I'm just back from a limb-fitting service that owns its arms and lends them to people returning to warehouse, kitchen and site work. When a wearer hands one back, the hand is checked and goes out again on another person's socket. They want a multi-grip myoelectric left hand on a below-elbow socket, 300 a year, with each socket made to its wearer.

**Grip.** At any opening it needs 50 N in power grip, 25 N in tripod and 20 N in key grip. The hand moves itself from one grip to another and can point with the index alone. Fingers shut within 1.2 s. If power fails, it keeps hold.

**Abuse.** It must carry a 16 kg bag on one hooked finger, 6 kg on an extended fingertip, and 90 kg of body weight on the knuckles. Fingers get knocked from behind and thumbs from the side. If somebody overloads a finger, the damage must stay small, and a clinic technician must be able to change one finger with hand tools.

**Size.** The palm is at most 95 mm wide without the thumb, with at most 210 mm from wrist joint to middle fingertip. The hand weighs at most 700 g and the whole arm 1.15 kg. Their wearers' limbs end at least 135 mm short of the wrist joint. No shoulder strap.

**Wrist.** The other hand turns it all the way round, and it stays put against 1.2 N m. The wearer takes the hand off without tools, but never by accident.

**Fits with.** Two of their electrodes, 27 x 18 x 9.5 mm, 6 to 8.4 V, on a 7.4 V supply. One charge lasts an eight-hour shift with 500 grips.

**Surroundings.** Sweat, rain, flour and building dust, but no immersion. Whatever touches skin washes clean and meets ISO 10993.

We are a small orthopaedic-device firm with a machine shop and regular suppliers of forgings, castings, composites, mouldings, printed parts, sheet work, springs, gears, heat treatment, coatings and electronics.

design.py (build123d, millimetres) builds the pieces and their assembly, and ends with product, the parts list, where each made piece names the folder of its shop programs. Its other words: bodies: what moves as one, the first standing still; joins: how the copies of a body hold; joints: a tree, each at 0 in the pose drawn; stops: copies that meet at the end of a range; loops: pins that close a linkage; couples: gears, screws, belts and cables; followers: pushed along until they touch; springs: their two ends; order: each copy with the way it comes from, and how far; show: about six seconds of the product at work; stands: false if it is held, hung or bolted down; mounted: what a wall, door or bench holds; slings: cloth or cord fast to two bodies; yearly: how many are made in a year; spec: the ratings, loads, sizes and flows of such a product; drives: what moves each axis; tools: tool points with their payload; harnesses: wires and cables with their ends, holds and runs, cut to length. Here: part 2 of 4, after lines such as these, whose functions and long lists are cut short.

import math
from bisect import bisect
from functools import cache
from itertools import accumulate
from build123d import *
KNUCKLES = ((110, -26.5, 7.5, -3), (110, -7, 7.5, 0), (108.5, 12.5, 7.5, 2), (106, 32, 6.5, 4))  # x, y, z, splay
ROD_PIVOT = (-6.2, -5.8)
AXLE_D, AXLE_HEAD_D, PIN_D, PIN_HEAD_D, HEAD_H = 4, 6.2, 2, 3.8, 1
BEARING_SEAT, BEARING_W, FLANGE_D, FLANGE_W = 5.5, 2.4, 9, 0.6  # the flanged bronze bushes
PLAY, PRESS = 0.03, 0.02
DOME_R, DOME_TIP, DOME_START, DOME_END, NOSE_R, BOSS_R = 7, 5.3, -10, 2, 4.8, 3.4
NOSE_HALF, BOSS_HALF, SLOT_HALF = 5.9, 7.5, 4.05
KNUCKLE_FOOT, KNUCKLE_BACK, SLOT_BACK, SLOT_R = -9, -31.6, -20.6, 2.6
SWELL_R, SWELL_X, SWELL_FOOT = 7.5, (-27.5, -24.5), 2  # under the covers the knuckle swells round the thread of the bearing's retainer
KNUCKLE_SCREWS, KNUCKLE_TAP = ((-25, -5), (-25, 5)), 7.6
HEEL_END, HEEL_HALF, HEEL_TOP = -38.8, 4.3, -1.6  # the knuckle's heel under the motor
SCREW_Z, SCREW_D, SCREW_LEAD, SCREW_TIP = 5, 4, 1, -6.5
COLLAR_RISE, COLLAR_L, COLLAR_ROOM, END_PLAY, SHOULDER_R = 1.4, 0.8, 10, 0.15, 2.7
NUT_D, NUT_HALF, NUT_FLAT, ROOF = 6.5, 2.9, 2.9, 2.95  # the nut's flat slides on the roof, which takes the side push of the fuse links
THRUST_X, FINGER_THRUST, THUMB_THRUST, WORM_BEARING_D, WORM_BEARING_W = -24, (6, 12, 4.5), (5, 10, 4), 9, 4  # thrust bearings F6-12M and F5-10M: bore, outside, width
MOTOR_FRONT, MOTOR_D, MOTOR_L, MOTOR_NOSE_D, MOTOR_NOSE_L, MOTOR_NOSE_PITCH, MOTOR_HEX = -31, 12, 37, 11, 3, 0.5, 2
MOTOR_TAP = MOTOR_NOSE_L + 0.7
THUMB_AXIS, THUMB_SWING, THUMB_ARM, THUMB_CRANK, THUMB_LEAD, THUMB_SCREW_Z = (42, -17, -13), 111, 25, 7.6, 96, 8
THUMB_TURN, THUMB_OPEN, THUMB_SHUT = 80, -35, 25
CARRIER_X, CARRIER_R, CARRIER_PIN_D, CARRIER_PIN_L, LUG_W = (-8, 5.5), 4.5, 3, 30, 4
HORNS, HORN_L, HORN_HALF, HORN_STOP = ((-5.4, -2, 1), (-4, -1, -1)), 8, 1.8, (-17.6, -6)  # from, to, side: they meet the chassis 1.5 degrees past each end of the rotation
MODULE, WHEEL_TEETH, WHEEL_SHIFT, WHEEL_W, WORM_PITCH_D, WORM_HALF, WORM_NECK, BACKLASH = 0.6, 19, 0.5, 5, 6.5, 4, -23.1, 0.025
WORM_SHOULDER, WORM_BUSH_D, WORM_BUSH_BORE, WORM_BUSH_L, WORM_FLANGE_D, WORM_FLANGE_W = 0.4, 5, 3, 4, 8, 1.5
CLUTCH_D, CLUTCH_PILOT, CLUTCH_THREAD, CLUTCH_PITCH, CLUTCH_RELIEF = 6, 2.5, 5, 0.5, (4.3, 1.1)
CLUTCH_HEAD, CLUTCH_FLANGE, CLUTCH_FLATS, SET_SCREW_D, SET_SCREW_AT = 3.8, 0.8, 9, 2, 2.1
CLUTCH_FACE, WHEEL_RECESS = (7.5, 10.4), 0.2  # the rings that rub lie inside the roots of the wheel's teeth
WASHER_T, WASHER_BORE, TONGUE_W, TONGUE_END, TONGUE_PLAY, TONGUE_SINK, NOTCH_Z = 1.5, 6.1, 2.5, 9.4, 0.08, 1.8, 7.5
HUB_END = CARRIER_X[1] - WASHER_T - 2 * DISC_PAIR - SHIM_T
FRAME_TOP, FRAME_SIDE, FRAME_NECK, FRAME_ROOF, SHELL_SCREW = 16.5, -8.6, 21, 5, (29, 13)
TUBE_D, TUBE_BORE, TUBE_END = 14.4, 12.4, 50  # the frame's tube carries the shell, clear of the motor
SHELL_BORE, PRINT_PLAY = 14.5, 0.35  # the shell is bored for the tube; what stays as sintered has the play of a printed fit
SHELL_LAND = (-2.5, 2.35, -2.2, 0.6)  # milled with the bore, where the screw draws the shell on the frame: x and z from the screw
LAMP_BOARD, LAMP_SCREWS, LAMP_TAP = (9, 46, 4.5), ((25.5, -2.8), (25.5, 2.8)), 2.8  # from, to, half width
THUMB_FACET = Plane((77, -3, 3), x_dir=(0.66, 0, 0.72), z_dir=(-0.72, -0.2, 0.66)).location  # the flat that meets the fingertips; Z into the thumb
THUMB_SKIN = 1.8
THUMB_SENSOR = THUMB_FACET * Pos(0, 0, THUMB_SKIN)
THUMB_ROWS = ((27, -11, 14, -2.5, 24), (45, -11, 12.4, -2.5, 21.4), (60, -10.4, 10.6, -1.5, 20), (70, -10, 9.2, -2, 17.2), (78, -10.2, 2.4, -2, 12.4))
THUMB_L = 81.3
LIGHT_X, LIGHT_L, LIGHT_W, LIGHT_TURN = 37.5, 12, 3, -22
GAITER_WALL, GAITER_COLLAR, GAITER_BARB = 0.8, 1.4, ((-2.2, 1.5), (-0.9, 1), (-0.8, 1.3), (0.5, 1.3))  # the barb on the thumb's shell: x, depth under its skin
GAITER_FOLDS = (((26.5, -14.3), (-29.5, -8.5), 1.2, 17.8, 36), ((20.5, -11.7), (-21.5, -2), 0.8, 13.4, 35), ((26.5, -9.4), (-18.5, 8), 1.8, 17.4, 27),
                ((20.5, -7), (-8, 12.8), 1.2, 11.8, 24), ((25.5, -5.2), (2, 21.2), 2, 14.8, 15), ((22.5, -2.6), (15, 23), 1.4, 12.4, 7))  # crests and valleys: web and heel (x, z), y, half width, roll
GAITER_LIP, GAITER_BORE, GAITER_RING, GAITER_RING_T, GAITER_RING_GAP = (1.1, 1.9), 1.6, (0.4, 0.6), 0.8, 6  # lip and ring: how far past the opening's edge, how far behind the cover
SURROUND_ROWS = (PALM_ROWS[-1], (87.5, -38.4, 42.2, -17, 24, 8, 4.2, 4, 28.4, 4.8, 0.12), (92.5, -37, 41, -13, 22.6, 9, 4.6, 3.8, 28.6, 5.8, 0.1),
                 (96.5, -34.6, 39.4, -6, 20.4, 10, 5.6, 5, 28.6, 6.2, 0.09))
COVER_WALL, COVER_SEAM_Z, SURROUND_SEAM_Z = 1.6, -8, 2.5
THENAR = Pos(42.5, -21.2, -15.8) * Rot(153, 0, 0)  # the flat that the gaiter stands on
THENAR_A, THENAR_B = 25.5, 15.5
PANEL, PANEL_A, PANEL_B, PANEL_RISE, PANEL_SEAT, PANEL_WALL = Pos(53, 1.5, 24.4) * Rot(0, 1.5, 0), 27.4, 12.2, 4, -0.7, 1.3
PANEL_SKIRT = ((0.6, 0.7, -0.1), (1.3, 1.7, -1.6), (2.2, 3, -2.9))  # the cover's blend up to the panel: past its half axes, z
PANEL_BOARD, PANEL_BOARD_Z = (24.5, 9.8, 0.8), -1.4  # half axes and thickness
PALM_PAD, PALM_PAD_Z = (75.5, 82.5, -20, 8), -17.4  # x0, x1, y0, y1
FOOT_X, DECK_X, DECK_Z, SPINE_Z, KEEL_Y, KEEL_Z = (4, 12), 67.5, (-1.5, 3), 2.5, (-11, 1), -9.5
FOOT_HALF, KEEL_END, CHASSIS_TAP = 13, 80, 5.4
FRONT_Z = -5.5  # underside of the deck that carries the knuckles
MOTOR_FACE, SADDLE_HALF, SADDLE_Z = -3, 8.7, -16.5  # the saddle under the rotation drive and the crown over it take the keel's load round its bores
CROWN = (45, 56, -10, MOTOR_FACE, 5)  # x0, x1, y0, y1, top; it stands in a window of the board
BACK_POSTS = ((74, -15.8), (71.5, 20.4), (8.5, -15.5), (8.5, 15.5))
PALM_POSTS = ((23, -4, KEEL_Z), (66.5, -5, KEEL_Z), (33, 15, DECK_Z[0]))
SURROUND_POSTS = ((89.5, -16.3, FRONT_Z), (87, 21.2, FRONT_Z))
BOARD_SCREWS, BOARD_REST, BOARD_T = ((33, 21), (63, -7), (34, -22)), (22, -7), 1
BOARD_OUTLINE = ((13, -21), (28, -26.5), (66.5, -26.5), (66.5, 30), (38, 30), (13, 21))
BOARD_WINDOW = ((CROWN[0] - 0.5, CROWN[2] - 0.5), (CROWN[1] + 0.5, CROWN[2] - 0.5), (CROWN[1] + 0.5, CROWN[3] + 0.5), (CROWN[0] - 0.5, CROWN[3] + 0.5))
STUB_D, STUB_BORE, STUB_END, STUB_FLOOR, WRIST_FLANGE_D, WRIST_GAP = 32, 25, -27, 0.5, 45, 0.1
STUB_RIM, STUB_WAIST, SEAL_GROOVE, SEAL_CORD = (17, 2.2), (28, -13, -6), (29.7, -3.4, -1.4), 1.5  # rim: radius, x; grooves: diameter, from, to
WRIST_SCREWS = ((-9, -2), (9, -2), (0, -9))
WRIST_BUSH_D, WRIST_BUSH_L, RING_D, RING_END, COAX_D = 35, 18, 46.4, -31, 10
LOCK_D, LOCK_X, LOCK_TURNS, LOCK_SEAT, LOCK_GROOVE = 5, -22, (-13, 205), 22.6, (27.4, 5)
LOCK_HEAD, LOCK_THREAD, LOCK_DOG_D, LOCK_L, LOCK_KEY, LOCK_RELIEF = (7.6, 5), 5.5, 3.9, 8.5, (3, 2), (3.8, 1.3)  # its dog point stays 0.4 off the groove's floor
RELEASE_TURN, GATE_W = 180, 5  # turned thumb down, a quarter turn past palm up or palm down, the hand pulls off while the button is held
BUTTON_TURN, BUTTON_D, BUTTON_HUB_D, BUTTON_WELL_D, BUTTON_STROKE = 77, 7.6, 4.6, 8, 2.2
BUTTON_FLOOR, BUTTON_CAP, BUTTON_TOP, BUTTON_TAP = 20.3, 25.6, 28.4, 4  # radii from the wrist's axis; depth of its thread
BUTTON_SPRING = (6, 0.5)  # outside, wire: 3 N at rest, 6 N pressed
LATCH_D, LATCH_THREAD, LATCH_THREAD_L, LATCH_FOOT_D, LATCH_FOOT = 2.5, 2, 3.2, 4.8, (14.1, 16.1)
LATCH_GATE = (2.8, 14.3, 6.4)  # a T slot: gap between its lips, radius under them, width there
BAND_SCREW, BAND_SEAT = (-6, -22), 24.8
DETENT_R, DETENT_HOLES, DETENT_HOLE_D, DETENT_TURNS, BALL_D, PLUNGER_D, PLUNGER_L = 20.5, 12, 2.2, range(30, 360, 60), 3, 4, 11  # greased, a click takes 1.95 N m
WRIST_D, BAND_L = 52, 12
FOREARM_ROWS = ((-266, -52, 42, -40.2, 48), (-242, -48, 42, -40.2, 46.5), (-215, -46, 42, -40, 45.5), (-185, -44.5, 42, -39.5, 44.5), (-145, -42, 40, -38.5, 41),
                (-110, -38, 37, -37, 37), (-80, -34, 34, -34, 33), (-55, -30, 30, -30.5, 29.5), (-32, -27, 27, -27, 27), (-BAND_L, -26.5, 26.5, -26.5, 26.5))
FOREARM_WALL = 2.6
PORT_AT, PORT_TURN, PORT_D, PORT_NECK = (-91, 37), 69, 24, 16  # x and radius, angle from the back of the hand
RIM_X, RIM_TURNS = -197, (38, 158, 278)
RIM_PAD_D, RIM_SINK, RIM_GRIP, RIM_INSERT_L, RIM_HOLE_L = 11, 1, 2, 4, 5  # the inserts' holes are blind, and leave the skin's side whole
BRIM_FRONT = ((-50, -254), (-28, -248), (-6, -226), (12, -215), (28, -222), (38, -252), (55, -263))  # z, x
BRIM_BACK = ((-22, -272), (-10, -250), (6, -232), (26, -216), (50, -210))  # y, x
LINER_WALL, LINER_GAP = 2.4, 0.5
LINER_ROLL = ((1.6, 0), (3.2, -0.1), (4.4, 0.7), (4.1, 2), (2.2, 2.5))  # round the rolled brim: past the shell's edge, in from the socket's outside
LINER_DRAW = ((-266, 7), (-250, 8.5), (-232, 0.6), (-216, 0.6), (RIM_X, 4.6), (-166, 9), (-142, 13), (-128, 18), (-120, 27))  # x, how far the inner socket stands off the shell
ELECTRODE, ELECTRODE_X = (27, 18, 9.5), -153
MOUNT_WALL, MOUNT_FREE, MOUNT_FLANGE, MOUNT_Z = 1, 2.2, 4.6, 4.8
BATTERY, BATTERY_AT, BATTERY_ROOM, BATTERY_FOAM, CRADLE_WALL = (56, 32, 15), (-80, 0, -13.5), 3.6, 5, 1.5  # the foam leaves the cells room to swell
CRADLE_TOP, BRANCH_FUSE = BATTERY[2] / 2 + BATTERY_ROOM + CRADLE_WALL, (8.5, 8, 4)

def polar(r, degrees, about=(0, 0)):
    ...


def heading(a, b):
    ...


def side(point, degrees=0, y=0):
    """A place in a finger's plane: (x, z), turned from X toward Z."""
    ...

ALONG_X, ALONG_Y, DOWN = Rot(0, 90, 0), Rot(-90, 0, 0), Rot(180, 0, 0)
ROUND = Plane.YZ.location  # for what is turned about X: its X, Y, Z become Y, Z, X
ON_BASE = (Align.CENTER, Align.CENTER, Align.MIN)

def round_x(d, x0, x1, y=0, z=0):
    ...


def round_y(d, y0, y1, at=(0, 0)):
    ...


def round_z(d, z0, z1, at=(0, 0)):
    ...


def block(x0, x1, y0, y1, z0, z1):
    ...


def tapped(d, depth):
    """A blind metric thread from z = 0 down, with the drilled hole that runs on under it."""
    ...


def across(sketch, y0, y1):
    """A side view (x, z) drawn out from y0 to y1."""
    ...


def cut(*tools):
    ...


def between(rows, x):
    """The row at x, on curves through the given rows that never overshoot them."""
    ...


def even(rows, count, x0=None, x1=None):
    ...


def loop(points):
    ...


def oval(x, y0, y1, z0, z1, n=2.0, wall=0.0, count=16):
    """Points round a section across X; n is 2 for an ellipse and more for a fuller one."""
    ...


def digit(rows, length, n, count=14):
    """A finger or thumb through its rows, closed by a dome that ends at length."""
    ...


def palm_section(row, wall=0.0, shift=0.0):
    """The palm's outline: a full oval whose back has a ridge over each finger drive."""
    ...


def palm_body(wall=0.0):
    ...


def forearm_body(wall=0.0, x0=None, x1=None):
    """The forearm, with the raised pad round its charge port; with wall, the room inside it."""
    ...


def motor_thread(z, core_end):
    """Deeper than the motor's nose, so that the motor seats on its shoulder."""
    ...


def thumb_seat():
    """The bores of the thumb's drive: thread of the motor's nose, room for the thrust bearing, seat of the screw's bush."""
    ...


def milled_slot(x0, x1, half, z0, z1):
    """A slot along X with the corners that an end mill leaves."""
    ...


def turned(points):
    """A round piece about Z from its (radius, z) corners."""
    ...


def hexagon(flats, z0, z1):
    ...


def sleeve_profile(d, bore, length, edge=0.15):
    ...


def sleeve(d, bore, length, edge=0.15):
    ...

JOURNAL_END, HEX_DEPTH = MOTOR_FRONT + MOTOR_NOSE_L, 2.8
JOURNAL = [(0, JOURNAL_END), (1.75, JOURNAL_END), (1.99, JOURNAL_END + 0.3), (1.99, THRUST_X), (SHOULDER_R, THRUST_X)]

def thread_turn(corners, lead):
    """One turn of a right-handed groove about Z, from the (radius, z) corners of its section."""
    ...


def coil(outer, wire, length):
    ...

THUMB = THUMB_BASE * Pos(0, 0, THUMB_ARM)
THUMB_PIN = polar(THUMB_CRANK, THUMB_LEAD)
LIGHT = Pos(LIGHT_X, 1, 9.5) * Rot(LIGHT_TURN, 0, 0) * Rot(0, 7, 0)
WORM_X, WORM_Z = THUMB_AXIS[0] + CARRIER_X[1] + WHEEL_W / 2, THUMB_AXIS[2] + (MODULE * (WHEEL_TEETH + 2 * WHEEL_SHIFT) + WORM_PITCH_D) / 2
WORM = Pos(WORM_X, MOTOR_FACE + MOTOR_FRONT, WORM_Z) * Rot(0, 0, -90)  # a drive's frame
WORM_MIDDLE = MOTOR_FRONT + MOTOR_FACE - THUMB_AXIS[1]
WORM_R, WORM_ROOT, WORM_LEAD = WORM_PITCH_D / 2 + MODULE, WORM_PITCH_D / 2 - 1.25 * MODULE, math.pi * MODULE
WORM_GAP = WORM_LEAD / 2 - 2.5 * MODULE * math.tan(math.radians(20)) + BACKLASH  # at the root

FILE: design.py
WORM_PROFILE = [*JOURNAL, (SHOULDER_R, WORM_NECK), (2.4, WORM_NECK), (2.4, WORM_MIDDLE - WORM_HALF), (WORM_R, WORM_MIDDLE - WORM_HALF), (WORM_R, WORM_MIDDLE + WORM_HALF),
                (2.4, WORM_MIDDLE + WORM_HALF), (2.4, WORM_MIDDLE + WORM_HALF + WORM_SHOULDER), (1.485, WORM_MIDDLE + WORM_HALF + WORM_SHOULDER),  # this shoulder thrusts on the bush's flange
                (1.485, WORM_MIDDLE + 8.2), (1.2, WORM_MIDDLE + 8.5), (0, WORM_MIDDLE + 8.5)]
HELIX = math.degrees(math.atan(MODULE / WORM_PITCH_D))
LUGS_X = (THUMB_AXIS[0] + CARRIER_X[0] - 0.1 - LUG_W, THUMB_AXIS[0] + CARRIER_X[1] + WHEEL_W + CLUTCH_HEAD + 0.1)
WORM_LUG_Y = THUMB_AXIS[1] - WORM_HALF - WORM_SHOULDER - END_PLAY - WORM_FLANGE_W
CLUTCH_SEAT = CARRIER_X[1] + WHEEL_W
CLUTCH_L, CLUTCH_PLAIN, CARRIER_BORE = CLUTCH_SEAT - CARRIER_X[0] - 0.2, CLUTCH_SEAT - HUB_END + CLUTCH_PILOT, CARRIER_PIN_D + 0.02
CLUTCH_PROFILE = [(CARRIER_BORE / 2, -CLUTCH_L), (CLUTCH_THREAD / 2 - 0.3, -CLUTCH_L), (CLUTCH_THREAD / 2, 0.3 - CLUTCH_L), (CLUTCH_THREAD / 2, -CLUTCH_PLAIN), ((CLUTCH_D - PLAY) / 2, -CLUTCH_PLAIN),
                  ((CLUTCH_D - PLAY) / 2, 0), (CLUTCH_FACE[1] / 2, 0), (CLUTCH_FACE[1] / 2, CLUTCH_HEAD - 0.5), (CLUTCH_FACE[1] / 2 - 0.5, CLUTCH_HEAD), (CARRIER_BORE / 2, CLUTCH_HEAD)]


def make_worm():
    flank = (WORM_R + 0.1 - WORM_ROOT) * math.tan(math.radians(20))
    turn = thread_turn([(WORM_ROOT, -WORM_GAP / 2), (WORM_R + 0.1, -WORM_GAP / 2 - flank), (WORM_R + 0.1, WORM_GAP / 2 + flank), (WORM_ROOT, WORM_GAP / 2)], WORM_LEAD)
    with BuildPart() as worm:
        add(Rot(0, 0, 40) * turned(WORM_PROFILE))
        for k in range(-3, 3):
            cut(Pos(0, 0, WORM_MIDDLE + k * WORM_LEAD) * turn)
        cut(hexagon(MOTOR_HEX + PLAY, JOURNAL_END - 1, JOURNAL_END + HEX_DEPTH))
    return worm.part


def make_worm_bush():
    """Its flange lies between the worm and the chassis's lug, so that the worm's thrust presses it home."""
    with BuildPart() as bush:
        add(Pos(0, 0, WORM_FLANGE_W - WORM_BUSH_L) * sleeve(WORM_BUSH_D, WORM_BUSH_BORE + PLAY, WORM_BUSH_L))
        add(sleeve(WORM_FLANGE_D, WORM_BUSH_BORE + PLAY, WORM_FLANGE_W))
    return bush.part


def make_worm_wheel():
    """Run in under load on the hardened worm, which beds its flanks; its roots bear 260 to 390 MPa when the clutch slips."""
    pitch_r, pressure = MODULE * WHEEL_TEETH / 2, math.radians(20)
    base_r, root_r, tip_r = pitch_r * math.cos(pressure), pitch_r + (WHEEL_SHIFT - 1.25) * MODULE, pitch_r + (WHEEL_SHIFT + 1) * MODULE
    involute = lambda a: math.tan(a) - a
    half = lambda r: math.degrees((WORM_LEAD / 2 + 2 * WHEEL_SHIFT * MODULE * math.tan(pressure) - BACKLASH) / (2 * pitch_r) + involute(pressure) - involute(math.acos(min(base_r / r, 1))))
    twist = math.degrees(WHEEL_W * math.tan(math.radians(HELIX)) / pitch_r)
    with BuildSketch() as teeth:
        with BuildLine():
            for k in range(WHEEL_TEETH):
                at = lambda r, s, step=0: polar(r, 360 * (k + step) / WHEEL_TEETH + s * half(r) - twist / 2)
                for s in (-1, 1):
                    ThreePointArc(at(root_r, s), at(tip_r - MODULE, s), at(tip_r, s))
                Line(at(tip_r, -1), at(tip_r, 1))
                Line(at(root_r, 1), at(root_r, -1, 1))
        make_face()
    with BuildPart() as wheel:
        add(Solid.extrude_linear_with_rotation(teeth.sketch.face(), (0, 0, 0), (0, 0, WHEEL_W), twist))
        cut(round_z(CLUTCH_D, -1, WHEEL_W + 1), round_z(CLUTCH_FACE[0], -1, WHEEL_RECESS), round_z(CLUTCH_FACE[0], WHEEL_W - WHEEL_RECESS, WHEEL_W + 1))
        cut(round_z(4 * tip_r, -1, WHEEL_RECESS) - round_z(CLUTCH_FACE[1], -1, 1))  # the teeth stand clear of the washer's tongue
    return wheel.part


def make_clutch_bolt():
    """Piloted in the carrier and screwed home on its shoulder, it sets the disc springs to 1330 N: the thumb slips at 1.2 N m when greasy and 1.8 when dry, above its drive. The carrier pin lies in its bore alone."""
    with BuildPart() as bolt:
        add(turned(CLUTCH_PROFILE))
        cut(round_z(CLUTCH_D, -CLUTCH_PLAIN - CLUTCH_RELIEF[1], -CLUTCH_PLAIN) - round_z(CLUTCH_RELIEF[0], -CLUTCH_L, 0))
        cut(*[block(-6, 6, s * CLUTCH_FLATS / 2, s * 6, CLUTCH_FLANGE, CLUTCH_HEAD) for s in (-1, 1)])
        cut(round_y(SET_SCREW_D, -6, 6, (0, SET_SCREW_AT)))  # tapped right through, so that one mouth always faces the fitter
    return bolt.part


def tongue(play=0.0):
    with BuildSketch() as outline:
        with Locations((0, TONGUE_END / 2)):
            SlotCenterToCenter(TONGUE_END, TONGUE_W + 2 * play, rotation=90)
    return outline.sketch


def make_clutch_washer():
    """Flat between springs and wheel; its tongue lies in the carrier's arm, so that no spring turns on its edge."""
    with BuildSketch() as flat:
        Circle(CLUTCH_FACE[1] / 2)
        add(tongue())
        fillet(flat.vertices().filter_by(lambda v: 1 < v.Y < NOTCH_Z), 1)
    with BuildPart() as washer:
        add(across(flat, -WASHER_T / 2, WASHER_T / 2))
        cut(round_y(WASHER_BORE, -2, 2))
    return washer.part


def make_thumb_carrier():
    """At each end of its swing a horn stalls the motor at low current, which sets the encoder's count right again after the clutch has slipped."""
    pivot, pin, key = (0, THUMB_ARM), (THUMB_PIN[0], THUMB_ARM + THUMB_PIN[1]), tongue(TONGUE_PLAY)
    with BuildSketch() as arm:
        Polygon((CARRIER_X[0], 0), (CARRIER_X[1], 0), (CARRIER_X[1], 7), (CARRIER_X[0], 5), align=None)
        with Locations(pivot):
            Circle(3.8)
        with Locations(pin):
            Circle(2.1)
        make_hull()
        with Locations((HUB_END, NOTCH_Z)):  # room for the springs
            RectangleRounded(12, 16, 1.6, align=(Align.MIN, Align.MAX), mode=Mode.SUBTRACT)
    with BuildPart() as carrier:
        add(across(arm, -NUT_HALF, NUT_HALF))
        add([round_x(2 * CARRIER_R, CARRIER_X[0], HUB_END), round_y(5.2, -3.95, 3.95, pivot)])
        add([block(x0, x1, 0, s * HORN_L, -HORN_HALF, HORN_HALF) for x0, x1, s in HORNS])
        cut(round_y(AXLE_D - PRESS, -5, 5, pivot), round_y(PIN_D + PLAY, -5, 5, pin))
        cut(round_x(CLUTCH_THREAD, CARRIER_X[0], HUB_END), round_x(CLUTCH_D, HUB_END - CLUTCH_PILOT, HUB_END))
        cut(Solid.extrude(Plane.YZ.offset(CARRIER_X[1] - TONGUE_SINK) * key.face(), (3, 0, 0)))
    return carrier.part


def frame_block(grow=0.0):
    """The block of the thumb frame that holds bearing, motor and lamp board."""
    corners = ((-2.6, 0.6), (4.5, 0.6), (7.4, 3.5), (7.4, 13), (4.6, FRAME_TOP), (-4.6, FRAME_TOP), (-7, 15.6), (FRAME_SIDE, 14.4), (FRAME_SIDE, 9.4), (-7, 4.4))
    with BuildSketch(Plane.YZ.offset(FRAME_NECK)) as outline:
        Polygon(*corners, align=None)
        if grow:
            offset(amount=grow, kind=Kind.INTERSECTION)
    return Solid.extrude(outline.sketch.face(), (grow - MOTOR_FRONT - FRAME_NECK, 0, 0))


def make_thumb_frame():
    with BuildSketch() as flank:
        Circle(5)
        with Locations(polar(THUMB_CRANK, THUMB_LEAD + THUMB_SHUT)):
            Circle(2.6)
        Polygon((15, 4.3), (FRAME_NECK, 4.3), (FRAME_NECK, 12.6), (FRAME_ROOF, 12.6), align=None)
        make_hull()
    with BuildPart() as frame:
        add(across(flank, -NOSE_HALF, NOSE_HALF))
        add([frame_block(), round_x(TUBE_D, -MOTOR_FRONT, TUBE_END, z=THUMB_SCREW_Z)])
        cut(milled_slot(-20, -SLOT_BACK, SLOT_HALF, -6, THUMB_SCREW_Z + ROOF), milled_slot(-20, FRAME_ROOF, SLOT_HALF, -6, 14))
        cut(*[Rot(0, 0, 180) * bore for bore in thumb_seat()], round_x(TUBE_BORE, -MOTOR_FRONT, TUBE_END, z=THUMB_SCREW_Z), round_y(BEARING_SEAT, -9, 9))
        cut(*[Pos(*at, FRAME_TOP) * tapped(1.6, LAMP_TAP) for at in LAMP_SCREWS], side(SHELL_SCREW, y=FRAME_SIDE) * Rot(90, 0, 0) * tapped(2, 3.6))
    return frame.part


@cache
def thumb_body():
    return digit(THUMB_ROWS, THUMB_L, 2.3) - THUMB_FACET * block(-20, 20, -20, 20, -9, 0)


def thumb_pad_side():
    """All that is rubber on the thumb: its gripping face and its tip."""
    with BuildSketch() as rubber:
        with BuildLine():
            Spline((32, -6), (33.5, 2), (38, 9.5), (50, 12), (62, 8), (70, 5.4), (75, 7.5), (78, 14), (79, 22))
            Polyline((79, 22), (95, 22), (95, -6), (32, -6))
        make_face()
    return across(rubber, -20, 20)[0]


@cache
def under_thumb_skin():
    rows = [(x, y0 + THUMB_SKIN, y1 - THUMB_SKIN, z0 + THUMB_SKIN, z1 - THUMB_SKIN) for x, y0, y1, z0, z1 in (between(THUMB_ROWS, 29), *THUMB_ROWS[1:])]
    return digit(rows, THUMB_L - THUMB_SKIN, 2.3) - THUMB_SENSOR * block(-20, 20, -20, 20, -9, 0)


@cache
def thumb_core():
    return thumb_body() - (thumb_pad_side() - under_thumb_skin())


def light_slot(grow, z0):
    with BuildSketch(Plane.XY.offset(z0)) as slot:
        SlotOverall(LIGHT_L + 2 * grow, LIGHT_W + 2 * grow)
    return LIGHT * Solid.extrude(slot.sketch.face(), (0, 0, 12))


def make_thumb_shell():
    motor_end, land = MOTOR_L - MOTOR_FRONT, side(SHELL_SCREW) * block(*SHELL_LAND[:2], FRAME_SIDE - 1, FRAME_SIDE, *SHELL_LAND[2:])
    with BuildPart() as shell:
        add(thumb_core())
        add(Solid.make_loft([Pos(step, 0, 0) * loop(oval(*THUMB_ROWS[0], 2.3, wall)) for step, wall in GAITER_BARB], ruled=True))
        cut(frame_block(PRINT_PLAY) - land, round_x(SHELL_BORE, 20, TUBE_END, z=THUMB_SCREW_Z), round_x(MOTOR_D + 0.8, 20, motor_end + 0.6, z=THUMB_SCREW_Z))
        cut(Pos(PRINT_PLAY - MOTOR_FRONT, 0, THUMB_SCREW_Z) * ALONG_X * Solid.make_cone(SHELL_BORE / 2 + 0.3, SHELL_BORE / 2 - 0.1, 1))  # lead-in
        cut(block(20, LAMP_BOARD[1] + 0.5, -4.9, 4.9, 10, 18.3), block(20, 44, 0.5, 5, 10, 19), block(20, 27.6, -4.9, 1, 10, 19))  # lamp board
        cut(block(20, 55, 2, 8.6, 11, 15.4), block(20, 34, 2, 10.8, 8, 15.4), block(40, 68, -3.2, 2.4, 10, 16.4), block(40, 60, 0, 5.6, 10, 17), block(20, 54, -1.6, 1, 10, 19))  # ways of the leads
        cut(round_y(9.6, -4.6, 1.6, (motor_end + 0.6, 11)), block(motor_end, motor_end + 3.4, -4.6, -1.4, 1.4, 11))
        cut(light_slot(0.3, 11), light_slot(-0.5, 7), THUMB_SENSOR * round_z(8, -1, 0.3), THUMB_SENSOR * block(-6, -2.6, -1.8, 1.8, -1, 3))
        cut(round_y(2.4, -15, 0, SHELL_SCREW), round_y(4.5, -15, FRAME_SIDE - 1, SHELL_SCREW))
    return shell.part


def make_thumb_tip():
    with BuildPart() as tip:
        add(thumb_body())
        add(thumb_pad_side() - under_thumb_skin(), mode=Mode.INTERSECT)
    return tip.part


def make_light_window():
    with BuildPart() as window:
        add(light_slot(0, 11))
        add(thumb_body(), mode=Mode.INTERSECT)
    return window.part


def oval_prism(a, b, z0, z1):
    return Solid.extrude(Face(Wire([Edge.make_ellipse(a, b, Plane.XY.offset(z0))])), (0, 0, z1 - z0))


def gaiter_rings():
    """Rim, crests, valleys and collar of the gaiter: the points round the middle of the wall, the way that the skin passes each, and the wall's thickness."""
    ring = lambda place, a, b: [(place * Pos(a * c, b * s)).position for c, s in (polar(1, 22.5 * k - 78.75) for k in range(16))]
    rings = [ring(THENAR * Pos(0, 0, -0.3), THENAR_A - 1, THENAR_B - 1)]
    for web, heel, y, half, roll in GAITER_FOLDS:
        place = THUMB * Pos((web[0] + heel[0]) / 2, y, (web[1] + heel[1]) / 2) * Rot(roll, 0, 0) * Rot(0, -heading(heel, web), 0)
        rings.append(ring(place, math.dist(web, heel) / 2, half))
    collar = [(THUMB * Pos(point)).position for point in oval(*THUMB_ROWS[0], 2.3, GAITER_COLLAR / 2)]
    rings.append(collar[10:] + collar[:10])

    def passing(before, points, after, k):
        round_about = (points[(k + 1) % 16] - points[k - 1]).normalized()
        come, go = (round_about.cross(step).cross(round_about).normalized() for step in (points[k] - before[k], after[k] - points[k]))
        return (come + go).normalized()

    folds = [(three[1], [passing(*three, k) for k in range(16)], GAITER_WALL) for three in zip(rings, rings[1:], rings[2:])]
    return [(rings[0], [THENAR.z_axis.direction] * 16, GAITER_WALL), *folds, (rings[-1], [THUMB.x_axis.direction] * 16, GAITER_COLLAR)]


def gaiter_flank(start, end, out):
    """Sections of the outer (1) or inner (-1) face between two rings."""
    (first, leave, thick0), (last, arrive, thick1) = start, end
    ribs = [Edge.make_bezier(a, a + u * (reach := math.hypot(1.3, (b - a).length / 4)), b - v * reach, b) for a, u, b, v in zip(first, leave, last, arrive)]
    sections = []
    for t in (k / 10 for k in range(11)):
        points = [Vector(rib.geom_adaptor().Value(t)) for rib in ribs]
        normals = [(points[(k + 1) % 16] - points[k - 1]).cross(Vector(rib.geom_adaptor().DN(t, 1))).normalized() for k, rib in enumerate(ribs)]
        sections.append(loop([point + normal * out * (thick0 + (thick1 - thick0) * t * t) / 2 for point, normal in zip(points, normals)]))
    return sections


@cache
def gaiter_body(inside=False):
    """The gaiter in the hand's frame, or the room inside it. Its folds hold 46 mm of skin in the web, as much as the open, opposed thumb draws out."""
    rings = gaiter_rings()
    flanks = [gaiter_flank(a, b, -1 if inside else 1) for a, b in zip(rings, rings[1:])]
    return Solid(Shell([*(face for flank in flanks for face in Shell.make_loft(flank).faces()), Face(flanks[0][0]), Face(flanks[-1][-1])])).fix()


def round_opening(past, z0, z1):
    """An oval that reaches so far past the edge of the covers' opening."""
    return THENAR * oval_prism(THENAR_A + past, THENAR_B + past, z0, z1)


def gaiter_bead():
    """The groove that sits in the covers' opening like a grommet."""
    return round_opening(1, 0, 0.8) + round_opening(0, -COVER_WALL, 0) + round_opening(GAITER_LIP[0], -COVER_WALL - GAITER_LIP[1], -COVER_WALL)


GAITER_RING_Z, GAITER_SQUEEZE = -COVER_WALL - GAITER_RING[1] - GAITER_RING_T / 2, 0.3


def gaiter_mouth():
    return round_opening(-GAITER_BORE, -COVER_WALL - GAITER_LIP[1] - 0.2, -0.2) + round_opening(GAITER_RING[0] - GAITER_SQUEEZE, GAITER_RING_Z - GAITER_RING_T / 2, GAITER_RING_Z + GAITER_RING_T / 2)


def make_gaiter_ring():
    """Squeezed to pass the opening, it springs out behind the covers and locks the gaiter's bead there."""
    with BuildSketch() as flat:
        Ellipse(THENAR_A + GAITER_RING[0], THENAR_B + GAITER_RING[0])
        Ellipse(THENAR_A - GAITER_BORE + 0.4, THENAR_B - GAITER_BORE + 0.4, mode=Mode.SUBTRACT)  # sunk in the bead, off the leads
        with Locations((-THENAR_A, 0)):
            Rectangle(8, GAITER_RING_GAP, mode=Mode.SUBTRACT)
        fillet(flat.vertices().filter_by(lambda v: v.X < 0), 0.6)
    with BuildPart() as ring:
        add(across(flat, -GAITER_RING_T / 2, GAITER_RING_T / 2))
    return ring.part


def make_gaiter():
    with BuildPart() as gaiter:
        add([gaiter_body(), gaiter_bead()])
        cut(gaiter_body(inside=True))
        cut(gaiter_mouth())
    return gaiter.part


# ---------------------------------------------------------------- palm

BASES = [Pos(x, y, z) * Rot(0, 0, splay) for x, y, z, splay in KNUCKLES]


def make_chassis():
    y, z = THUMB_AXIS[1:]
    k0, k1 = KEEL_Y
    with BuildSketch(Plane.XY.offset(FRONT_Z)) as plan:
        Polygon((FOOT_X[0], -18.5), (FOOT_X[1], -18.5), (FOOT_X[1], k0), (LUGS_X[0], k0), (LUGS_X[0], WORM_LUG_Y - LUG_W), (LUGS_X[1] + LUG_W, WORM_LUG_Y - LUG_W), (LUGS_X[1] + LUG_W, k0),
                (DECK_X, k0), (DECK_X, -27), (80, -33), (90, -33), (94, -28), (89, 33), (85, 37.6), (76, 37.6), (DECK_X, 33), (DECK_X, k1), (36, k1), (36, 24), (30, 24), (30, k1),
                (FOOT_X[1], k1), (FOOT_X[1], 18.5), (FOOT_X[0], 18.5), align=None)
        fillet(plan.vertices().filter_by(lambda v: round(v.Y, 3) in KEEL_Y), SLOT_R)
    with BuildSketch(Plane.XY.offset(KEEL_Z)) as keel:
        stems = [corner for x in LUGS_X for corner in ((x, k0), (x, y - CARRIER_R), (x + LUG_W, y - CARRIER_R), (x + LUG_W, k0))]
        Polygon((FOOT_X[0], -FOOT_HALF), (FOOT_X[1], -FOOT_HALF), (FOOT_X[1] + 5, k0), *stems, (KEEL_END, k0), (KEEL_END, k1), (FOOT_X[1], k1), (FOOT_X[1], FOOT_HALF), (FOOT_X[0], FOOT_HALF), align=None)
        fillet(keel.vertices().filter_by(lambda v: round(v.Y, 3) in KEEL_Y), SLOT_R)
    with BuildPart() as chassis:
        extrude(plan.sketch, DECK_Z[1] - FRONT_Z)
        cut(block(0, DECK_X - SLOT_R - 1, -40, 40, FRONT_Z, DECK_Z[0]))
        extrude(keel.sketch, DECK_Z[0] - KEEL_Z)
        add(block(*FOOT_X, -4, 4, -12.5, KEEL_Z))
        add(block(WORM_X - SADDLE_HALF, WORM_X + SADDLE_HALF, y, k1, SADDLE_Z, KEEL_Z) - Pos(0, k0 - 9) * milled_slot(0, LUGS_X[1], 10, SADDLE_Z, 0))
        cut(block(FOOT_X[1], DECK_X, -40, 40, SPINE_Z, 5))
        add([*[round_z(4.4, 0, DECK_Z[1], at) for at in (*BOARD_SCREWS, BOARD_REST)], Pos(BOARD_SCREWS[1]) * block(0, 6, -2.2, 2.2, 0, DECK_Z[1])])
        add([block(x, x + LUG_W, y - CARRIER_R, y + CARRIER_R, z - CARRIER_R, 0) for x in LUGS_X])
        add(block(LUGS_X[1], LUGS_X[1] + LUG_W, y, k1, SADDLE_Z, KEEL_Z))
        add(block(WORM_X - 4.5, LUGS_X[1] + LUG_W, WORM_LUG_Y - LUG_W, k0, WORM_Z - LUG_W, 0))
        add(block(*CROWN[:4], 0, CROWN[4]))
        add(block(LUGS_X[0], WORM_X - 7, WORM_LUG_Y, k0, HORN_STOP[1], 0) - Pos(0, HORN_STOP[0] - 10) * milled_slot(LUGS_X[0] + LUG_W, DECK_X, 10, KEEL_Z, 0))
        cut(Pos(0, (WORM_LUG_Y + k0) / 2, 0) * milled_slot(WORM_X - 10, LUGS_X[1], (k0 - WORM_LUG_Y) / 2, -8, 4))
        cut(Pos(0, 0.5, 0) * milled_slot(-3, FOOT_X[1] - 1, 4, -3, 4))  # way of the wrist's leads
        for base in BASES:
            with BuildSketch(Plane(base).offset(KNUCKLE_FOOT)):
                with Locations((KNUCKLE_BACK + 13, 0)):
                    RectangleRounded(30, 2 * DOME_R + 0.2, 1.6)
                with Locations((HEEL_END + 3.8, 0)):
                    RectangleRounded(10, 2 * HEEL_HALF + 0.6, 1.6)
            extrude(amount=8, mode=Mode.SUBTRACT)
            cut(base * milled_slot(SLOT_BACK + 1, -8, SLOT_HALF, -15, 0))  # way of the sensor's leads
            cut(*[base * round_z(2.7, -15, 0, at) for at in KNUCKLE_SCREWS])
        cut(*[BASES[n] * block(HEEL_END, 0, 0, s * 12, KNUCKLE_FOOT, 0) for n, s in ((0, -1), (3, 1))])  # the outer seats are open to the side
        cut(round_x(6, LUGS_X[0] - 1, LUGS_X[1] + LUG_W + 1, y, z), round_y(WORM_BUSH_D, WORM_LUG_Y - 5, WORM_LUG_Y + 1, (WORM_X, WORM_Z)))
        cut(*[WORM * bore for bore in motor_thread(0, MOTOR_FRONT + MOTOR_TAP + 0.8)], round_y(WORM_BEARING_D, k1, k0 - 2, (WORM_X, WORM_Z)), round_y(TUBE_BORE, MOTOR_FACE, k1, (WORM_X, WORM_Z)))
        cut(Pos(WORM_X, MOTOR_FACE + 5, 0) * milled_slot(-5, 5, 5, WORM_Z + 3, 4))
        cut(*[Pos(FOOT_X[0], *at) * Rot(0, -90, 0) * tapped(3, CHASSIS_TAP) for at in WRIST_SCREWS])
        cut(*[round_z(2.4, -3, 4, at) for at in BACK_POSTS], *[round_z(4.6, FRONT_Z, DECK_Z[0], at) for at in BACK_POSTS[:2]])
        cut(*[Pos(*at, DECK_Z[1]) * tapped(2, CHASSIS_TAP) for at in BOARD_SCREWS], *[Pos(at) * DOWN * tapped(2, CHASSIS_TAP) for at in PALM_POSTS + SURROUND_POSTS])
    return chassis.part


def thenar_flat(wall):
    with BuildSketch() as flat:
        Polygon((-50, 6 - wall), (-THENAR_A - 2.5, -wall), (THENAR_A + 2.5, -wall), (50, 14 - wall), (50, 30), (-50, 30), align=None)
    return THENAR * across(flat, -50, 50)[0]


@cache
def palm_shell():
    with BuildPart() as shell:
        add(palm_body())
        cut(thenar_flat(0), block(PALM_PAD[0], 95, -50, 50, -30, PALM_PAD_Z))
        cut(palm_room())
        cut(round_opening(0, -COVER_WALL - 0.2, 1), round_opening(GAITER_LIP[0] + 0.05, -COVER_WALL - GAITER_LIP[1] - 0.2, -COVER_WALL))
    return shell.part


@cache
def palm_room(wall=COVER_WALL):
    return palm_body(wall) - thenar_flat(wall) - block(PALM_PAD[0] - wall, 95, -50, 50, -30, PALM_PAD_Z + wall)


def palm_side():
    """What lies on the palm's side of the seam between the covers."""
    return block(-1, 100, -60, 60, -40, COVER_SEAM_Z) - block(14, 72, -60, -20, COVER_SEAM_Z - 2.5, 0)


def make_back_cover():
    a, b, _ = PANEL_BOARD
    with BuildPart() as cover:
        add(palm_shell())
        cut(palm_side())
        add([round_z(5, DECK_Z[1], 30, at) & palm_room(COVER_WALL / 2) for at in BACK_POSTS])
        cut(*[round_z(1.7, DECK_Z[1], DECK_Z[1] + 6.5, at) for at in BACK_POSTS])
        add(PANEL * Solid.make_loft([Wire([Edge.make_ellipse(PANEL_A + long, PANEL_B + wide, Plane.XY.offset(z))]) for long, wide, z in PANEL_SKIRT]))
        add(PANEL * oval_prism(PANEL_A + 0.8, PANEL_B + 1, PANEL_BOARD_Z - 1.7, -1))
        cut(PANEL * oval_prism(PANEL_A + 0.15, PANEL_B + 0.15, PANEL_SEAT, 5), PANEL * oval_prism(a + 0.2, b + 0.2, PANEL_BOARD_Z, 1), PANEL * oval_prism(a - 0.9, b - 0.9, -6, 1))
    return cover.part


def screw_posts(spots, room):
    """Posts from a cover's wall up to the chassis, with a well for each screw's head."""
    for x, y, z in spots:
        add(round_z(6.6, -30, z, (x, y)) & room)
        cut(round_z(4.2, -30, z - 2, (x, y)), round_z(2.4, -30, z + 1, (x, y)))


def make_palm_cover():
    with BuildPart() as cover:
        add(palm_shell())
        add(palm_side(), mode=Mode.INTERSECT)
        screw_posts(PALM_POSTS, palm_room(COVER_WALL / 2))
    return cover.part


def make_palm_pad():
    x0, x1, y0, y1 = PALM_PAD
    with BuildPart() as pad:
        with BuildSketch():
            RectangleRounded(x1 - x0 - 0.2, y1 - y0, 2)
        extrude(amount=-1.4)
        with BuildSketch(Plane.XY.offset(-1.4)):
            with GridLocations(3.4, 1, 2, 1):
                SlotOverall(y1 - y0 - 2, 2, rotation=90)
        extrude(amount=-0.8, taper=20)
    return pad.part

@cache
def surround():
    rear = SURROUND_ROWS[0]
    band = lambda wall, x0, x1: Solid.extrude(Face(palm_section(rear, wall, x0)), (x1 - x0, 0, 0))
    inner = even(SURROUND_ROWS, 5, x1=SURROUND_ROWS[-1][0] - 1.4)
    with BuildPart() as collar:
        add(Solid.make_loft([palm_section(row, shift=0.06) for row in even(SURROUND_ROWS, 6)]))
        add(band(COVER_WALL + 0.35, -2, 0.5) - block(70, 100, -60, 60, COVER_SEAM_Z - 3, 12) - block(70, 100, -60, 60, -30, PALM_PAD_Z + COVER_WALL + 0.1) - block(70, 100, 34, 60, 0, 30))  # lip under the covers
        cut(Solid.make_loft([palm_section(rear, 3.4, -4), palm_section(rear, 3.2, -1), *[palm_section(row, wall) for row, wall in zip(inner[1:], (2.2, 1.7, 1.7, 1.9))]]))
        for base in BASES:
            with BuildSketch(Plane(base * Plane.YZ.offset(KNUCKLE_BACK - 1).location)):
                with Locations((0, SCREW_Z)):
                    Circle(DOME_R + 0.15)
                    Rectangle(2 * DOME_R + 0.3, SCREW_Z - KNUCKLE_FOOT + 0.05, align=(Align.CENTER, Align.MAX))
            extrude(amount=30, mode=Mode.SUBTRACT)
            cut(base * round_y(2 * BOSS_R + 3, -BOSS_HALF - 0.1, BOSS_HALF + 0.1, ROD_PIVOT), base * round_x(2 * SWELL_R + 0.4, KNUCKLE_BACK - 1, SWELL_X[1], z=SCREW_Z))
    return collar.part


def make_upper_surround():
    with BuildPart() as half:
        add(surround())
        split(bisect_by=Plane.XY.offset(SURROUND_SEAM_Z + 0.03), keep=Keep.TOP)
    return half.part


def make_lower_surround():
    with BuildPart() as half:
        add(surround())
        split(bisect_by=Plane.XY.offset(SURROUND_SEAM_Z - 0.03), keep=Keep.BOTTOM)
        screw_posts(SURROUND_POSTS, Solid.make_loft([palm_section(row, 1) for row in even(SURROUND_ROWS, 6)]))
    return half.part


def panel_dome(wall=0.0):
    with BuildPart() as dome:
        Sphere(1, rotation=(0, 90, 0))
        scale(by=(PANEL_A - 1.3 * wall, PANEL_B - 1.1 * wall, PANEL_RISE + 0.8 - wall))
    return Pos(0, 0, -0.8) * dome.part.solid()


def make_oval_panel():
    """The smoked window over the display and the touch key that changes the grip."""
    with BuildPart() as panel:
        add(panel_dome())
        cut(panel_dome(PANEL_WALL), block(-40, 40, -20, 20, -9, PANEL_SEAT))
    return panel.part


def make_main_board():
    with BuildPart() as board:
        with BuildSketch():
            Polygon(*BOARD_OUTLINE, align=None)
            with Locations(*BOARD_SCREWS):
                Circle(1.1, mode=Mode.SUBTRACT)
            Polygon(*BOARD_WINDOW, align=None, mode=Mode.SUBTRACT)
        extrude(amount=BOARD_T)
    return board.part


def make_panel_board():
    with BuildPart() as board:
        with BuildSketch():
            Ellipse(*PANEL_BOARD[:2])
        extrude(amount=PANEL_BOARD[2])
    return board.part


def make_lamp_board():
    x0, x1, half = LAMP_BOARD
    with BuildPart() as board:
        with BuildSketch():
            with Locations(((x0 + x1) / 2, 0)):
                Rectangle(x1 - x0, 2 * half)
            with Locations(*LAMP_SCREWS):
                Circle(0.9, mode=Mode.SUBTRACT)
        extrude(amount=0.8)
    return board.part


# ---------------------------------------------------------------- wrist and forearm

def radial(x, turn, r):
    """A place on the forearm at radius r whose Z points outward; turn runs from the back of the hand toward the thumb."""
    return Pos(x, 0, 0) * Rot(turn, 0, 0) * Pos(0, 0, r)


GROOVE_X = [LOCK_X - LOCK_DOG_D / 2 - 0.1 + width for width in (0, LOCK_GROOVE[1])]
BUTTON_X = sum(GROOVE_X) / 2
BUTTON, LATCH_SHOULDER = radial(BUTTON_X, BUTTON_TURN, 0), BUTTON_FLOOR + BUTTON_STROKE
STUB_OUTSIDE = [(STUB_D / 2 - 1, STUB_END), (STUB_D / 2 - 0.04, STUB_END + 1), (STUB_D / 2 - 0.04, WRIST_GAP), (WRIST_FLANGE_D / 2, WRIST_GAP), (WRIST_FLANGE_D / 2, STUB_RIM[1]), STUB_RIM, (STUB_RIM[0] - 1, FOOT_X[0])]
RING_OUTSIDE = [(RING_D / 2 - 1, RING_END), (RING_D / 2, RING_END + 1), (RING_D / 2, -BAND_L), (WRIST_D / 2 - 0.4, -BAND_L), (WRIST_D / 2, 0.4 - BAND_L), (WRIST_D / 2, -0.9), (WRIST_D / 2 - 0.7, -2 * WRIST_GAP)]
RING_INSIDE = [(WRIST_BUSH_D / 2 + 0.4, -2 * WRIST_GAP), (WRIST_BUSH_D / 2, -0.6), (WRIST_BUSH_D / 2, -WRIST_BUSH_L), (STUB_D / 2 + 0.3, -WRIST_BUSH_L), (STUB_D / 2 + 0.3, STUB_END - 1), (COAX_D / 2, STUB_END - 1)]
RING_GROOVES, RING_GROOVE = (-16.5, -28.5), (2, 0.8)  # keys for the bond: x; width, depth
WRIST_BUSH = (WRIST_BUSH_D + 0.06, STUB_D + 0.04, WRIST_BUSH_L, 0.4)
WRIST_BUSH_PROFILE = [*sleeve_profile(*WRIST_BUSH)[:5], (WRIST_BUSH[1] / 2 + 0.4, WRIST_BUSH_L), (WRIST_BUSH[1] / 2, WRIST_BUSH_L - 1)]
BALL_X = WRIST_GAP - math.sqrt(BALL_D ** 2 - DETENT_HOLE_D ** 2) / 2
PLUNGER_END = RING_OUTSIDE[-1][1] - PLUNGER_L
PLUNGER_PILOT = (PLUNGER_D - 0.2, PLUNGER_END - 0.6)
LOCK_PROFILE = [(0, -LOCK_L), (LOCK_DOG_D / 2 - 0.2, -LOCK_L), (LOCK_DOG_D / 2, 0.2 - LOCK_L), (LOCK_DOG_D / 2, -LOCK_THREAD - 0.5), (LOCK_D / 2, -LOCK_THREAD), (LOCK_D / 2, 0),
                (LOCK_HEAD[0] / 2, 0), (LOCK_HEAD[0] / 2, LOCK_HEAD[1] - 1.5), (3.2, LOCK_HEAD[1] - 0.7), (2.1, LOCK_HEAD[1]), (0, LOCK_HEAD[1])]
LATCH_END, LATCH_RELIEF = LATCH_SHOULDER + LATCH_THREAD_L, (1.5, 1.1)
LATCH_PROFILE = [(0, LATCH_END), (LATCH_THREAD / 2 - 0.25, LATCH_END), (LATCH_THREAD / 2, LATCH_END - 0.25), (LATCH_THREAD / 2, LATCH_SHOULDER), (LATCH_D / 2 - 0.02, LATCH_SHOULDER),
                 (LATCH_D / 2 - 0.02, LATCH_FOOT[1]), (LATCH_FOOT_D / 2, LATCH_FOOT[1]), (LATCH_FOOT_D / 2, LATCH_FOOT[0]), (0, LATCH_FOOT[0])]
BUTTON_PROFILE = [(0, LATCH_SHOULDER), (BUTTON_HUB_D / 2, LATCH_SHOULDER), (BUTTON_HUB_D / 2, BUTTON_CAP), (BUTTON_D / 2, BUTTON_CAP), (BUTTON_D / 2, BUTTON_TOP - 1.2),
                  (3.2, BUTTON_TOP - 0.5), (2.1, BUTTON_TOP), (0, BUTTON_TOP)]


def make_wrist_stub():
    """A bayonet: the lock screws' dog points and the release pin's foot run in its groove. At one turn only all three meet their gates, and there the foot must be pressed under the lips of its own."""
    (gap, under, wide), latch = LATCH_GATE, Rot(0, 0, BUTTON_TURN - RELEASE_TURN)
    with BuildPart() as stub:
        add(turned([(STUB_BORE / 2, STUB_END), *STUB_OUTSIDE, (COAX_D / 2, FOOT_X[0]), (COAX_D / 2, STUB_FLOOR), (STUB_BORE / 2, STUB_FLOOR)]))
        cut(*[round_z(40, *span) - round_z(d, -40, 0) for d, *span in ((LOCK_GROOVE[0], *GROOVE_X), STUB_WAIST, SEAL_GROOVE)])
        with BuildSketch(Plane.XY.offset(STUB_END)):
            with Locations(*[Rot(0, 0, turn - RELEASE_TURN) * Pos(0, LOCK_GROOVE[0] / 2 + 3.05) for turn in LOCK_TURNS]):
                RectangleRounded(GATE_W, 6, 1.1)
            with Locations(latch * Pos(0, STUB_D / 2)):
                Rectangle(gap, 4)
        extrude(amount=LOCK_X - STUB_END, mode=Mode.SUBTRACT)
        with BuildSketch(Plane.XY.offset(STUB_END)):
            with Locations(latch * Pos(0, under - 2)):
                RectangleRounded(wide, 4, 1.1)
        extrude(amount=GROOVE_X[1] - STUB_END, mode=Mode.SUBTRACT)
        cut(*[round_z(3.4, STUB_FLOOR - 1, 5, at) for at in WRIST_SCREWS])
        with PolarLocations(DETENT_R, DETENT_HOLES):
            Cylinder(DETENT_HOLE_D / 2, 5, align=ON_BASE, mode=Mode.SUBTRACT)
    return stub.part


def make_wrist_ring():
    with BuildPart() as ring:
        add(turned([(COAX_D / 2, RING_END), *RING_OUTSIDE, *RING_INSIDE]))
        cut(*[round_z(50, x, x + RING_GROOVE[0]) - round_z(RING_D - 2 * RING_GROOVE[1], -40, 0) for x in RING_GROOVES])
        cut(*[Pos(polar(DETENT_R, turn)) * (round_z(PLUNGER_D, PLUNGER_END, 1) + round_z(*PLUNGER_PILOT, 1)) for turn in DETENT_TURNS])
        cut(*[ROUND.inverse() * radial(LOCK_X, turn, 0) * hole for turn in LOCK_TURNS for hole in (round_z(LOCK_D, 10, 30), round_z(8, LOCK_SEAT, 30))])
        cut(*[ROUND.inverse() * radial(*BAND_SCREW, 0) * hole for hole in (round_z(4, 10, 30), round_z(8, BAND_SEAT, 30))])
        cut(*[ROUND.inverse() * BUTTON * hole for hole in (round_z(LATCH_D, 10, 30), round_z(BUTTON_WELL_D, BUTTON_FLOOR, 30))])
    return ring.part


def make_wrist_bush():
    with BuildPart() as bush:
        add(turned(WRIST_BUSH_PROFILE))
        cut(Pos(0, 0, WRIST_BUSH_L) * ROUND.inverse() * radial(*BAND_SCREW, 0) * round_z(4.2, 10, 30))
    return bush.part


def make_lock_screw():
    """Its tall head passes through the forearm's shell and seats on the ring."""
    with BuildPart() as screw:
        add(turned(LOCK_PROFILE))
        cut(round_z(LOCK_D + 1, -LOCK_RELIEF[1], 0) - round_z(LOCK_RELIEF[0], -2, 0))
        cut(hexagon(LOCK_KEY[0], LOCK_HEAD[1] - LOCK_KEY[1], 9))
    return screw.part


def make_release_pin():
    """Its foot stands behind the lips of its gate, and holds the hand on where the dog points are free."""
    with BuildPart() as pin:
        add(turned(LATCH_PROFILE))
        cut(round_z(LATCH_D, LATCH_SHOULDER, LATCH_SHOULDER + LATCH_RELIEF[1]) - round_z(LATCH_RELIEF[0], 0, LATCH_END))
    return pin.part


def make_release_button():
    """It goes down only at the turn of release; at any other the pin's foot meets the floor of the groove."""
    with BuildPart() as button:
        add(turned(BUTTON_PROFILE))
        cut(Pos(0, 0, LATCH_SHOULDER) * DOWN * tapped(LATCH_THREAD, BUTTON_TAP))
    return button.part


def make_release_spring():
    return coil(*BUTTON_SPRING, BUTTON_CAP - BUTTON_FLOOR)


def brim():
    """What is trimmed from the socket's mouth: it leaves an ear over each side of the elbow."""
    with BuildSketch() as front:
        with BuildLine():
            edge = Spline([point[::-1] for point in BRIM_FRONT])
            Polyline(edge @ 1, (-280, 55), (-280, -50), edge @ 0)
        make_face()
    with BuildSketch(Plane.XY.offset(-60)) as back:
        with BuildLine():
            edge = Spline([point[::-1] for point in BRIM_BACK])
            Polyline(edge @ 0, (-280, 50), edge @ 1)
        make_face()
    return across(front, -60, 60)[0], Solid.extrude(back.sketch.face(), (0, 0, 120))


def on_forearm(x, turn, depth=0.0):
    """A place square to the forearm's skin, so far under it."""
    _, y0, y1, z0, z1 = between(FOREARM_ROWS, x)
    c, s = polar(1, turn)
    return Pos(x, (y0 + y1) / 2 - (y1 - y0) / 2 * s, (z0 + z1) / 2 + (z1 - z0) / 2 * c) * Rot(turn, 0, 0) * Pos(0, 0, -depth)


PORT = radial(PORT_AT[0], PORT_TURN, PORT_AT[1]) * Rot(0, 7, 0)
RIM_SCREWS = [on_forearm(RIM_X, turn, RIM_SINK) for turn in RIM_TURNS]
FUSE_AT = Pos(BATTERY_AT) * Pos(18, -11, CRADLE_TOP + BRANCH_FUSE[2] / 2)
ELECTRODES = [on_forearm(ELECTRODE_X, turn, 18.5) * Rot(0, 14, 0) for turn in (0, 180)]


def make_outer_forearm():
    length, width, high = BATTERY
    with BuildPart() as shell:
        add(forearm_body())
        cut(forearm_body(FOREARM_WALL, FOREARM_ROWS[0][0] - 1, RING_END - 2))
        cut(round_x(RING_D + 0.2, RING_END - 3, 0))
        cut(*brim())
        x, y, z = length / 2, width / 2 + 0.4, high / 2
        cradle = block(-x, x + CRADLE_WALL, -y - CRADLE_WALL, y + CRADLE_WALL, -30, CRADLE_TOP) - block(-x, x + CRADLE_WALL, -y, y, -30, -z - CRADLE_WALL)
        add(Pos(BATTERY_AT) * cradle & forearm_body(FOREARM_WALL / 2, -130, -40))
        mouth = lambda at, flare: Wire.make_polygon([(at, s * (y + flare), h) for s, h in ((-1, -z - flare), (1, -z - flare), (1, z + BATTERY_ROOM + flare), (-1, z + BATTERY_ROOM + flare))])
        cut(Pos(BATTERY_AT) * Solid.make_loft([mouth(-x, 0.7), mouth(4 - x, 0), mouth(x, 0)], ruled=True))
        add(PORT * round_z(PORT_D + 2, -3.4, -0.6))
        cut(PORT * round_z(PORT_NECK + 0.2, -8, 1), PORT * turned([(0, 0), (PORT_D / 2 + 0.2, 0), (PORT_D / 2 + 4, 4), (0, 4)]))
        add([place * round_z(RIM_PAD_D, -RIM_GRIP, -0.6) for place in RIM_SCREWS])
        cut(*[radial(LOCK_X, turn, 0) * round_z(8.4, 20, 30) for turn in LOCK_TURNS], BUTTON * round_z(BUTTON_D + 0.8, 20, 30))
        for place in RIM_SCREWS:
            cut(place * round_z(4.4, -5, 1), place * round_z(8, 0, 3))
    return shell.part


def liner_ring(x, wall=0.0, past=0.0):
    """A section of the inner socket, so far in from its outside. Toward the elbow the sections lean, until the one at RIM_X follows the shell's edge."""
    slope = lambda x: between(LINER_DRAW, x + 0.5)[1] - between(LINER_DRAW, x - 0.5)[1]
    points = []
    for k, (_, y, z) in enumerate(oval(*FOREARM_ROWS[1], 2, FOREARM_WALL, 24)):
        edge = max(between(BRIM_FRONT, z)[1], between(BRIM_BACK, max(y, BRIM_BACK[0][0]))[1]) - 2.5
        spot = x + (edge - RIM_X) * max((x - ELECTRODE_X) / (RIM_X - ELECTRODE_X), 0) ** 1.3 - past
        points.append(oval(*between(FOREARM_ROWS, spot), 2, FOREARM_WALL + LINER_GAP + between(LINER_DRAW, spot)[1] + wall * math.hypot(1, slope(spot)), 24)[k])
    return loop(points)


def round_electrode(past, z0, z1):
    with BuildSketch(Plane.XY.offset(z0)) as outline:
        RectangleRounded(ELECTRODE[0] + 2 * past, ELECTRODE[1] + 2 * past, 2 + past)
    return Solid.extrude(outline.sketch.face(), (0, 0, z1 - z0))


def make_electrode_mount():
    """A sleeve on a rubber diaphragm, which keeps the electrode pressed on the skin."""
    with BuildPart() as mount:
        add([round_electrode(MOUNT_WALL, 1.5, MOUNT_Z), round_electrode(MOUNT_FLANGE, MOUNT_Z, MOUNT_Z + MOUNT_WALL)])
        cut(round_electrode(0, 0, 9))
    return mount.part


def make_inner_socket():
    """Its ears stand free of the shell: they spring over the elbow's condyles and close to 60 mm above them."""
    tip = LINER_DRAW[-1][0]
    outside, inside = ([liner_ring(tip - wall + (RIM_X - tip + wall) * k / 23, wall) for k in range(24)] for wall in (0, LINER_WALL))
    roll = [outside[-1], *(liner_ring(RIM_X, wall, past) for past, wall in LINER_ROLL), inside[-1]]
    limb = Solid.make_loft([liner_ring(tip - 6 - 4 * k, LINER_WALL / 2) for k in range(18)])
    with BuildPart() as socket:
        add(Solid(Shell([*(face for rings in (outside, roll, inside) for face in Shell.make_loft(rings).faces()), Face(outside[0]), Face(inside[0])])).fix())
        add([place * round_electrode(MOUNT_FLANGE, -1.5, MOUNT_Z) - limb for place in ELECTRODES])
        add([place * round_z(RIM_PAD_D, -11, -RIM_GRIP) - limb for place in RIM_SCREWS])
        add(block(tip - 4, BATTERY_AT[0] - BATTERY[0] / 2 - BATTERY_ROOM, -8, 2, -14, -6) - Solid.make_loft([liner_ring(tip - 1 - 2 * k, LINER_WALL / 2) for k in range(4)]))  # it shuts the pack in
        cut(*[place * window for place in ELECTRODES for window in (round_electrode(MOUNT_FREE, -5, 9), round_electrode(MOUNT_FLANGE + 0.3, MOUNT_Z, 9))])
        cut(*[place * round_z(5, -RIM_GRIP - RIM_HOLE_L, 0) for place in RIM_SCREWS])
    return socket.part


# ---------------------------------------------------------------- bought parts

def screw(d, length, head_d, head_h, domed=False):
    crown = [(head_d / 2, 0.3 * head_h), (0.42 * head_d, 0.65 * head_h), (0.28 * head_d, head_h)] if domed else [(head_d / 2, 0.9 * head_h), (0.46 * head_d, head_h)]
    with BuildPart() as part:
        add(turned([(0, -length), (0.38 * d, -length), (d / 2, 0.12 * d - length), (d / 2, 0), (head_d / 2, 0), *crown, (0, head_h)]))
        cut(hexagon(0.65 * d, 0.45 * head_h, head_h + 1))
    return part.part


def dowel(d, length):
    with BuildPart() as pin:
        Cylinder(d / 2, length, align=ON_BASE)
        chamfer(pin.edges().filter_by(GeomType.CIRCLE), d / 10)
    return pin.part


def make_gearmotor():
    """Along Z in a drive's frame: encoder, motor, gearhead, threaded nose."""
    r, front, rear = MOTOR_D / 2, MOTOR_FRONT, MOTOR_FRONT - MOTOR_L
    seam = lambda z: [(r, z - 0.2), (r - 0.2, z), (r, z + 0.2)]
    with BuildPart() as motor:
        add(turned([(0, rear), (r - 0.4, rear), (r, rear + 0.4), *seam(rear + 3), *seam(front - 11), (r, front), (MOTOR_NOSE_D / 2, front), (MOTOR_NOSE_D / 2, JOURNAL_END - 0.3),
                    (MOTOR_NOSE_D / 2 - 0.3, JOURNAL_END), (3.3, JOURNAL_END), (3.3, JOURNAL_END - 0.6), (1.52, JOURNAL_END - 0.6), (1.52, front - 3), (0, front - 3)]))
    return motor.part


def make_motor_shaft():
    with BuildPart() as shaft:
        add([round_z(3, MOTOR_FRONT - 2.95, JOURNAL_END - 0.3), hexagon(MOTOR_HEX, JOURNAL_END - 0.3, JOURNAL_END + HEX_DEPTH - 0.4)])
    return shaft.part


def thrust_bearing(bore, d, width):
    """Along Z in a drive's frame: the housing's washer with the balls, and the shaft's washer."""
    return Pos(0, 0, THRUST_X - width) * sleeve(d, bore + 0.2, width - 1.03), Pos(0, 0, THRUST_X - 1) * sleeve(d - 0.2, bore, 1)
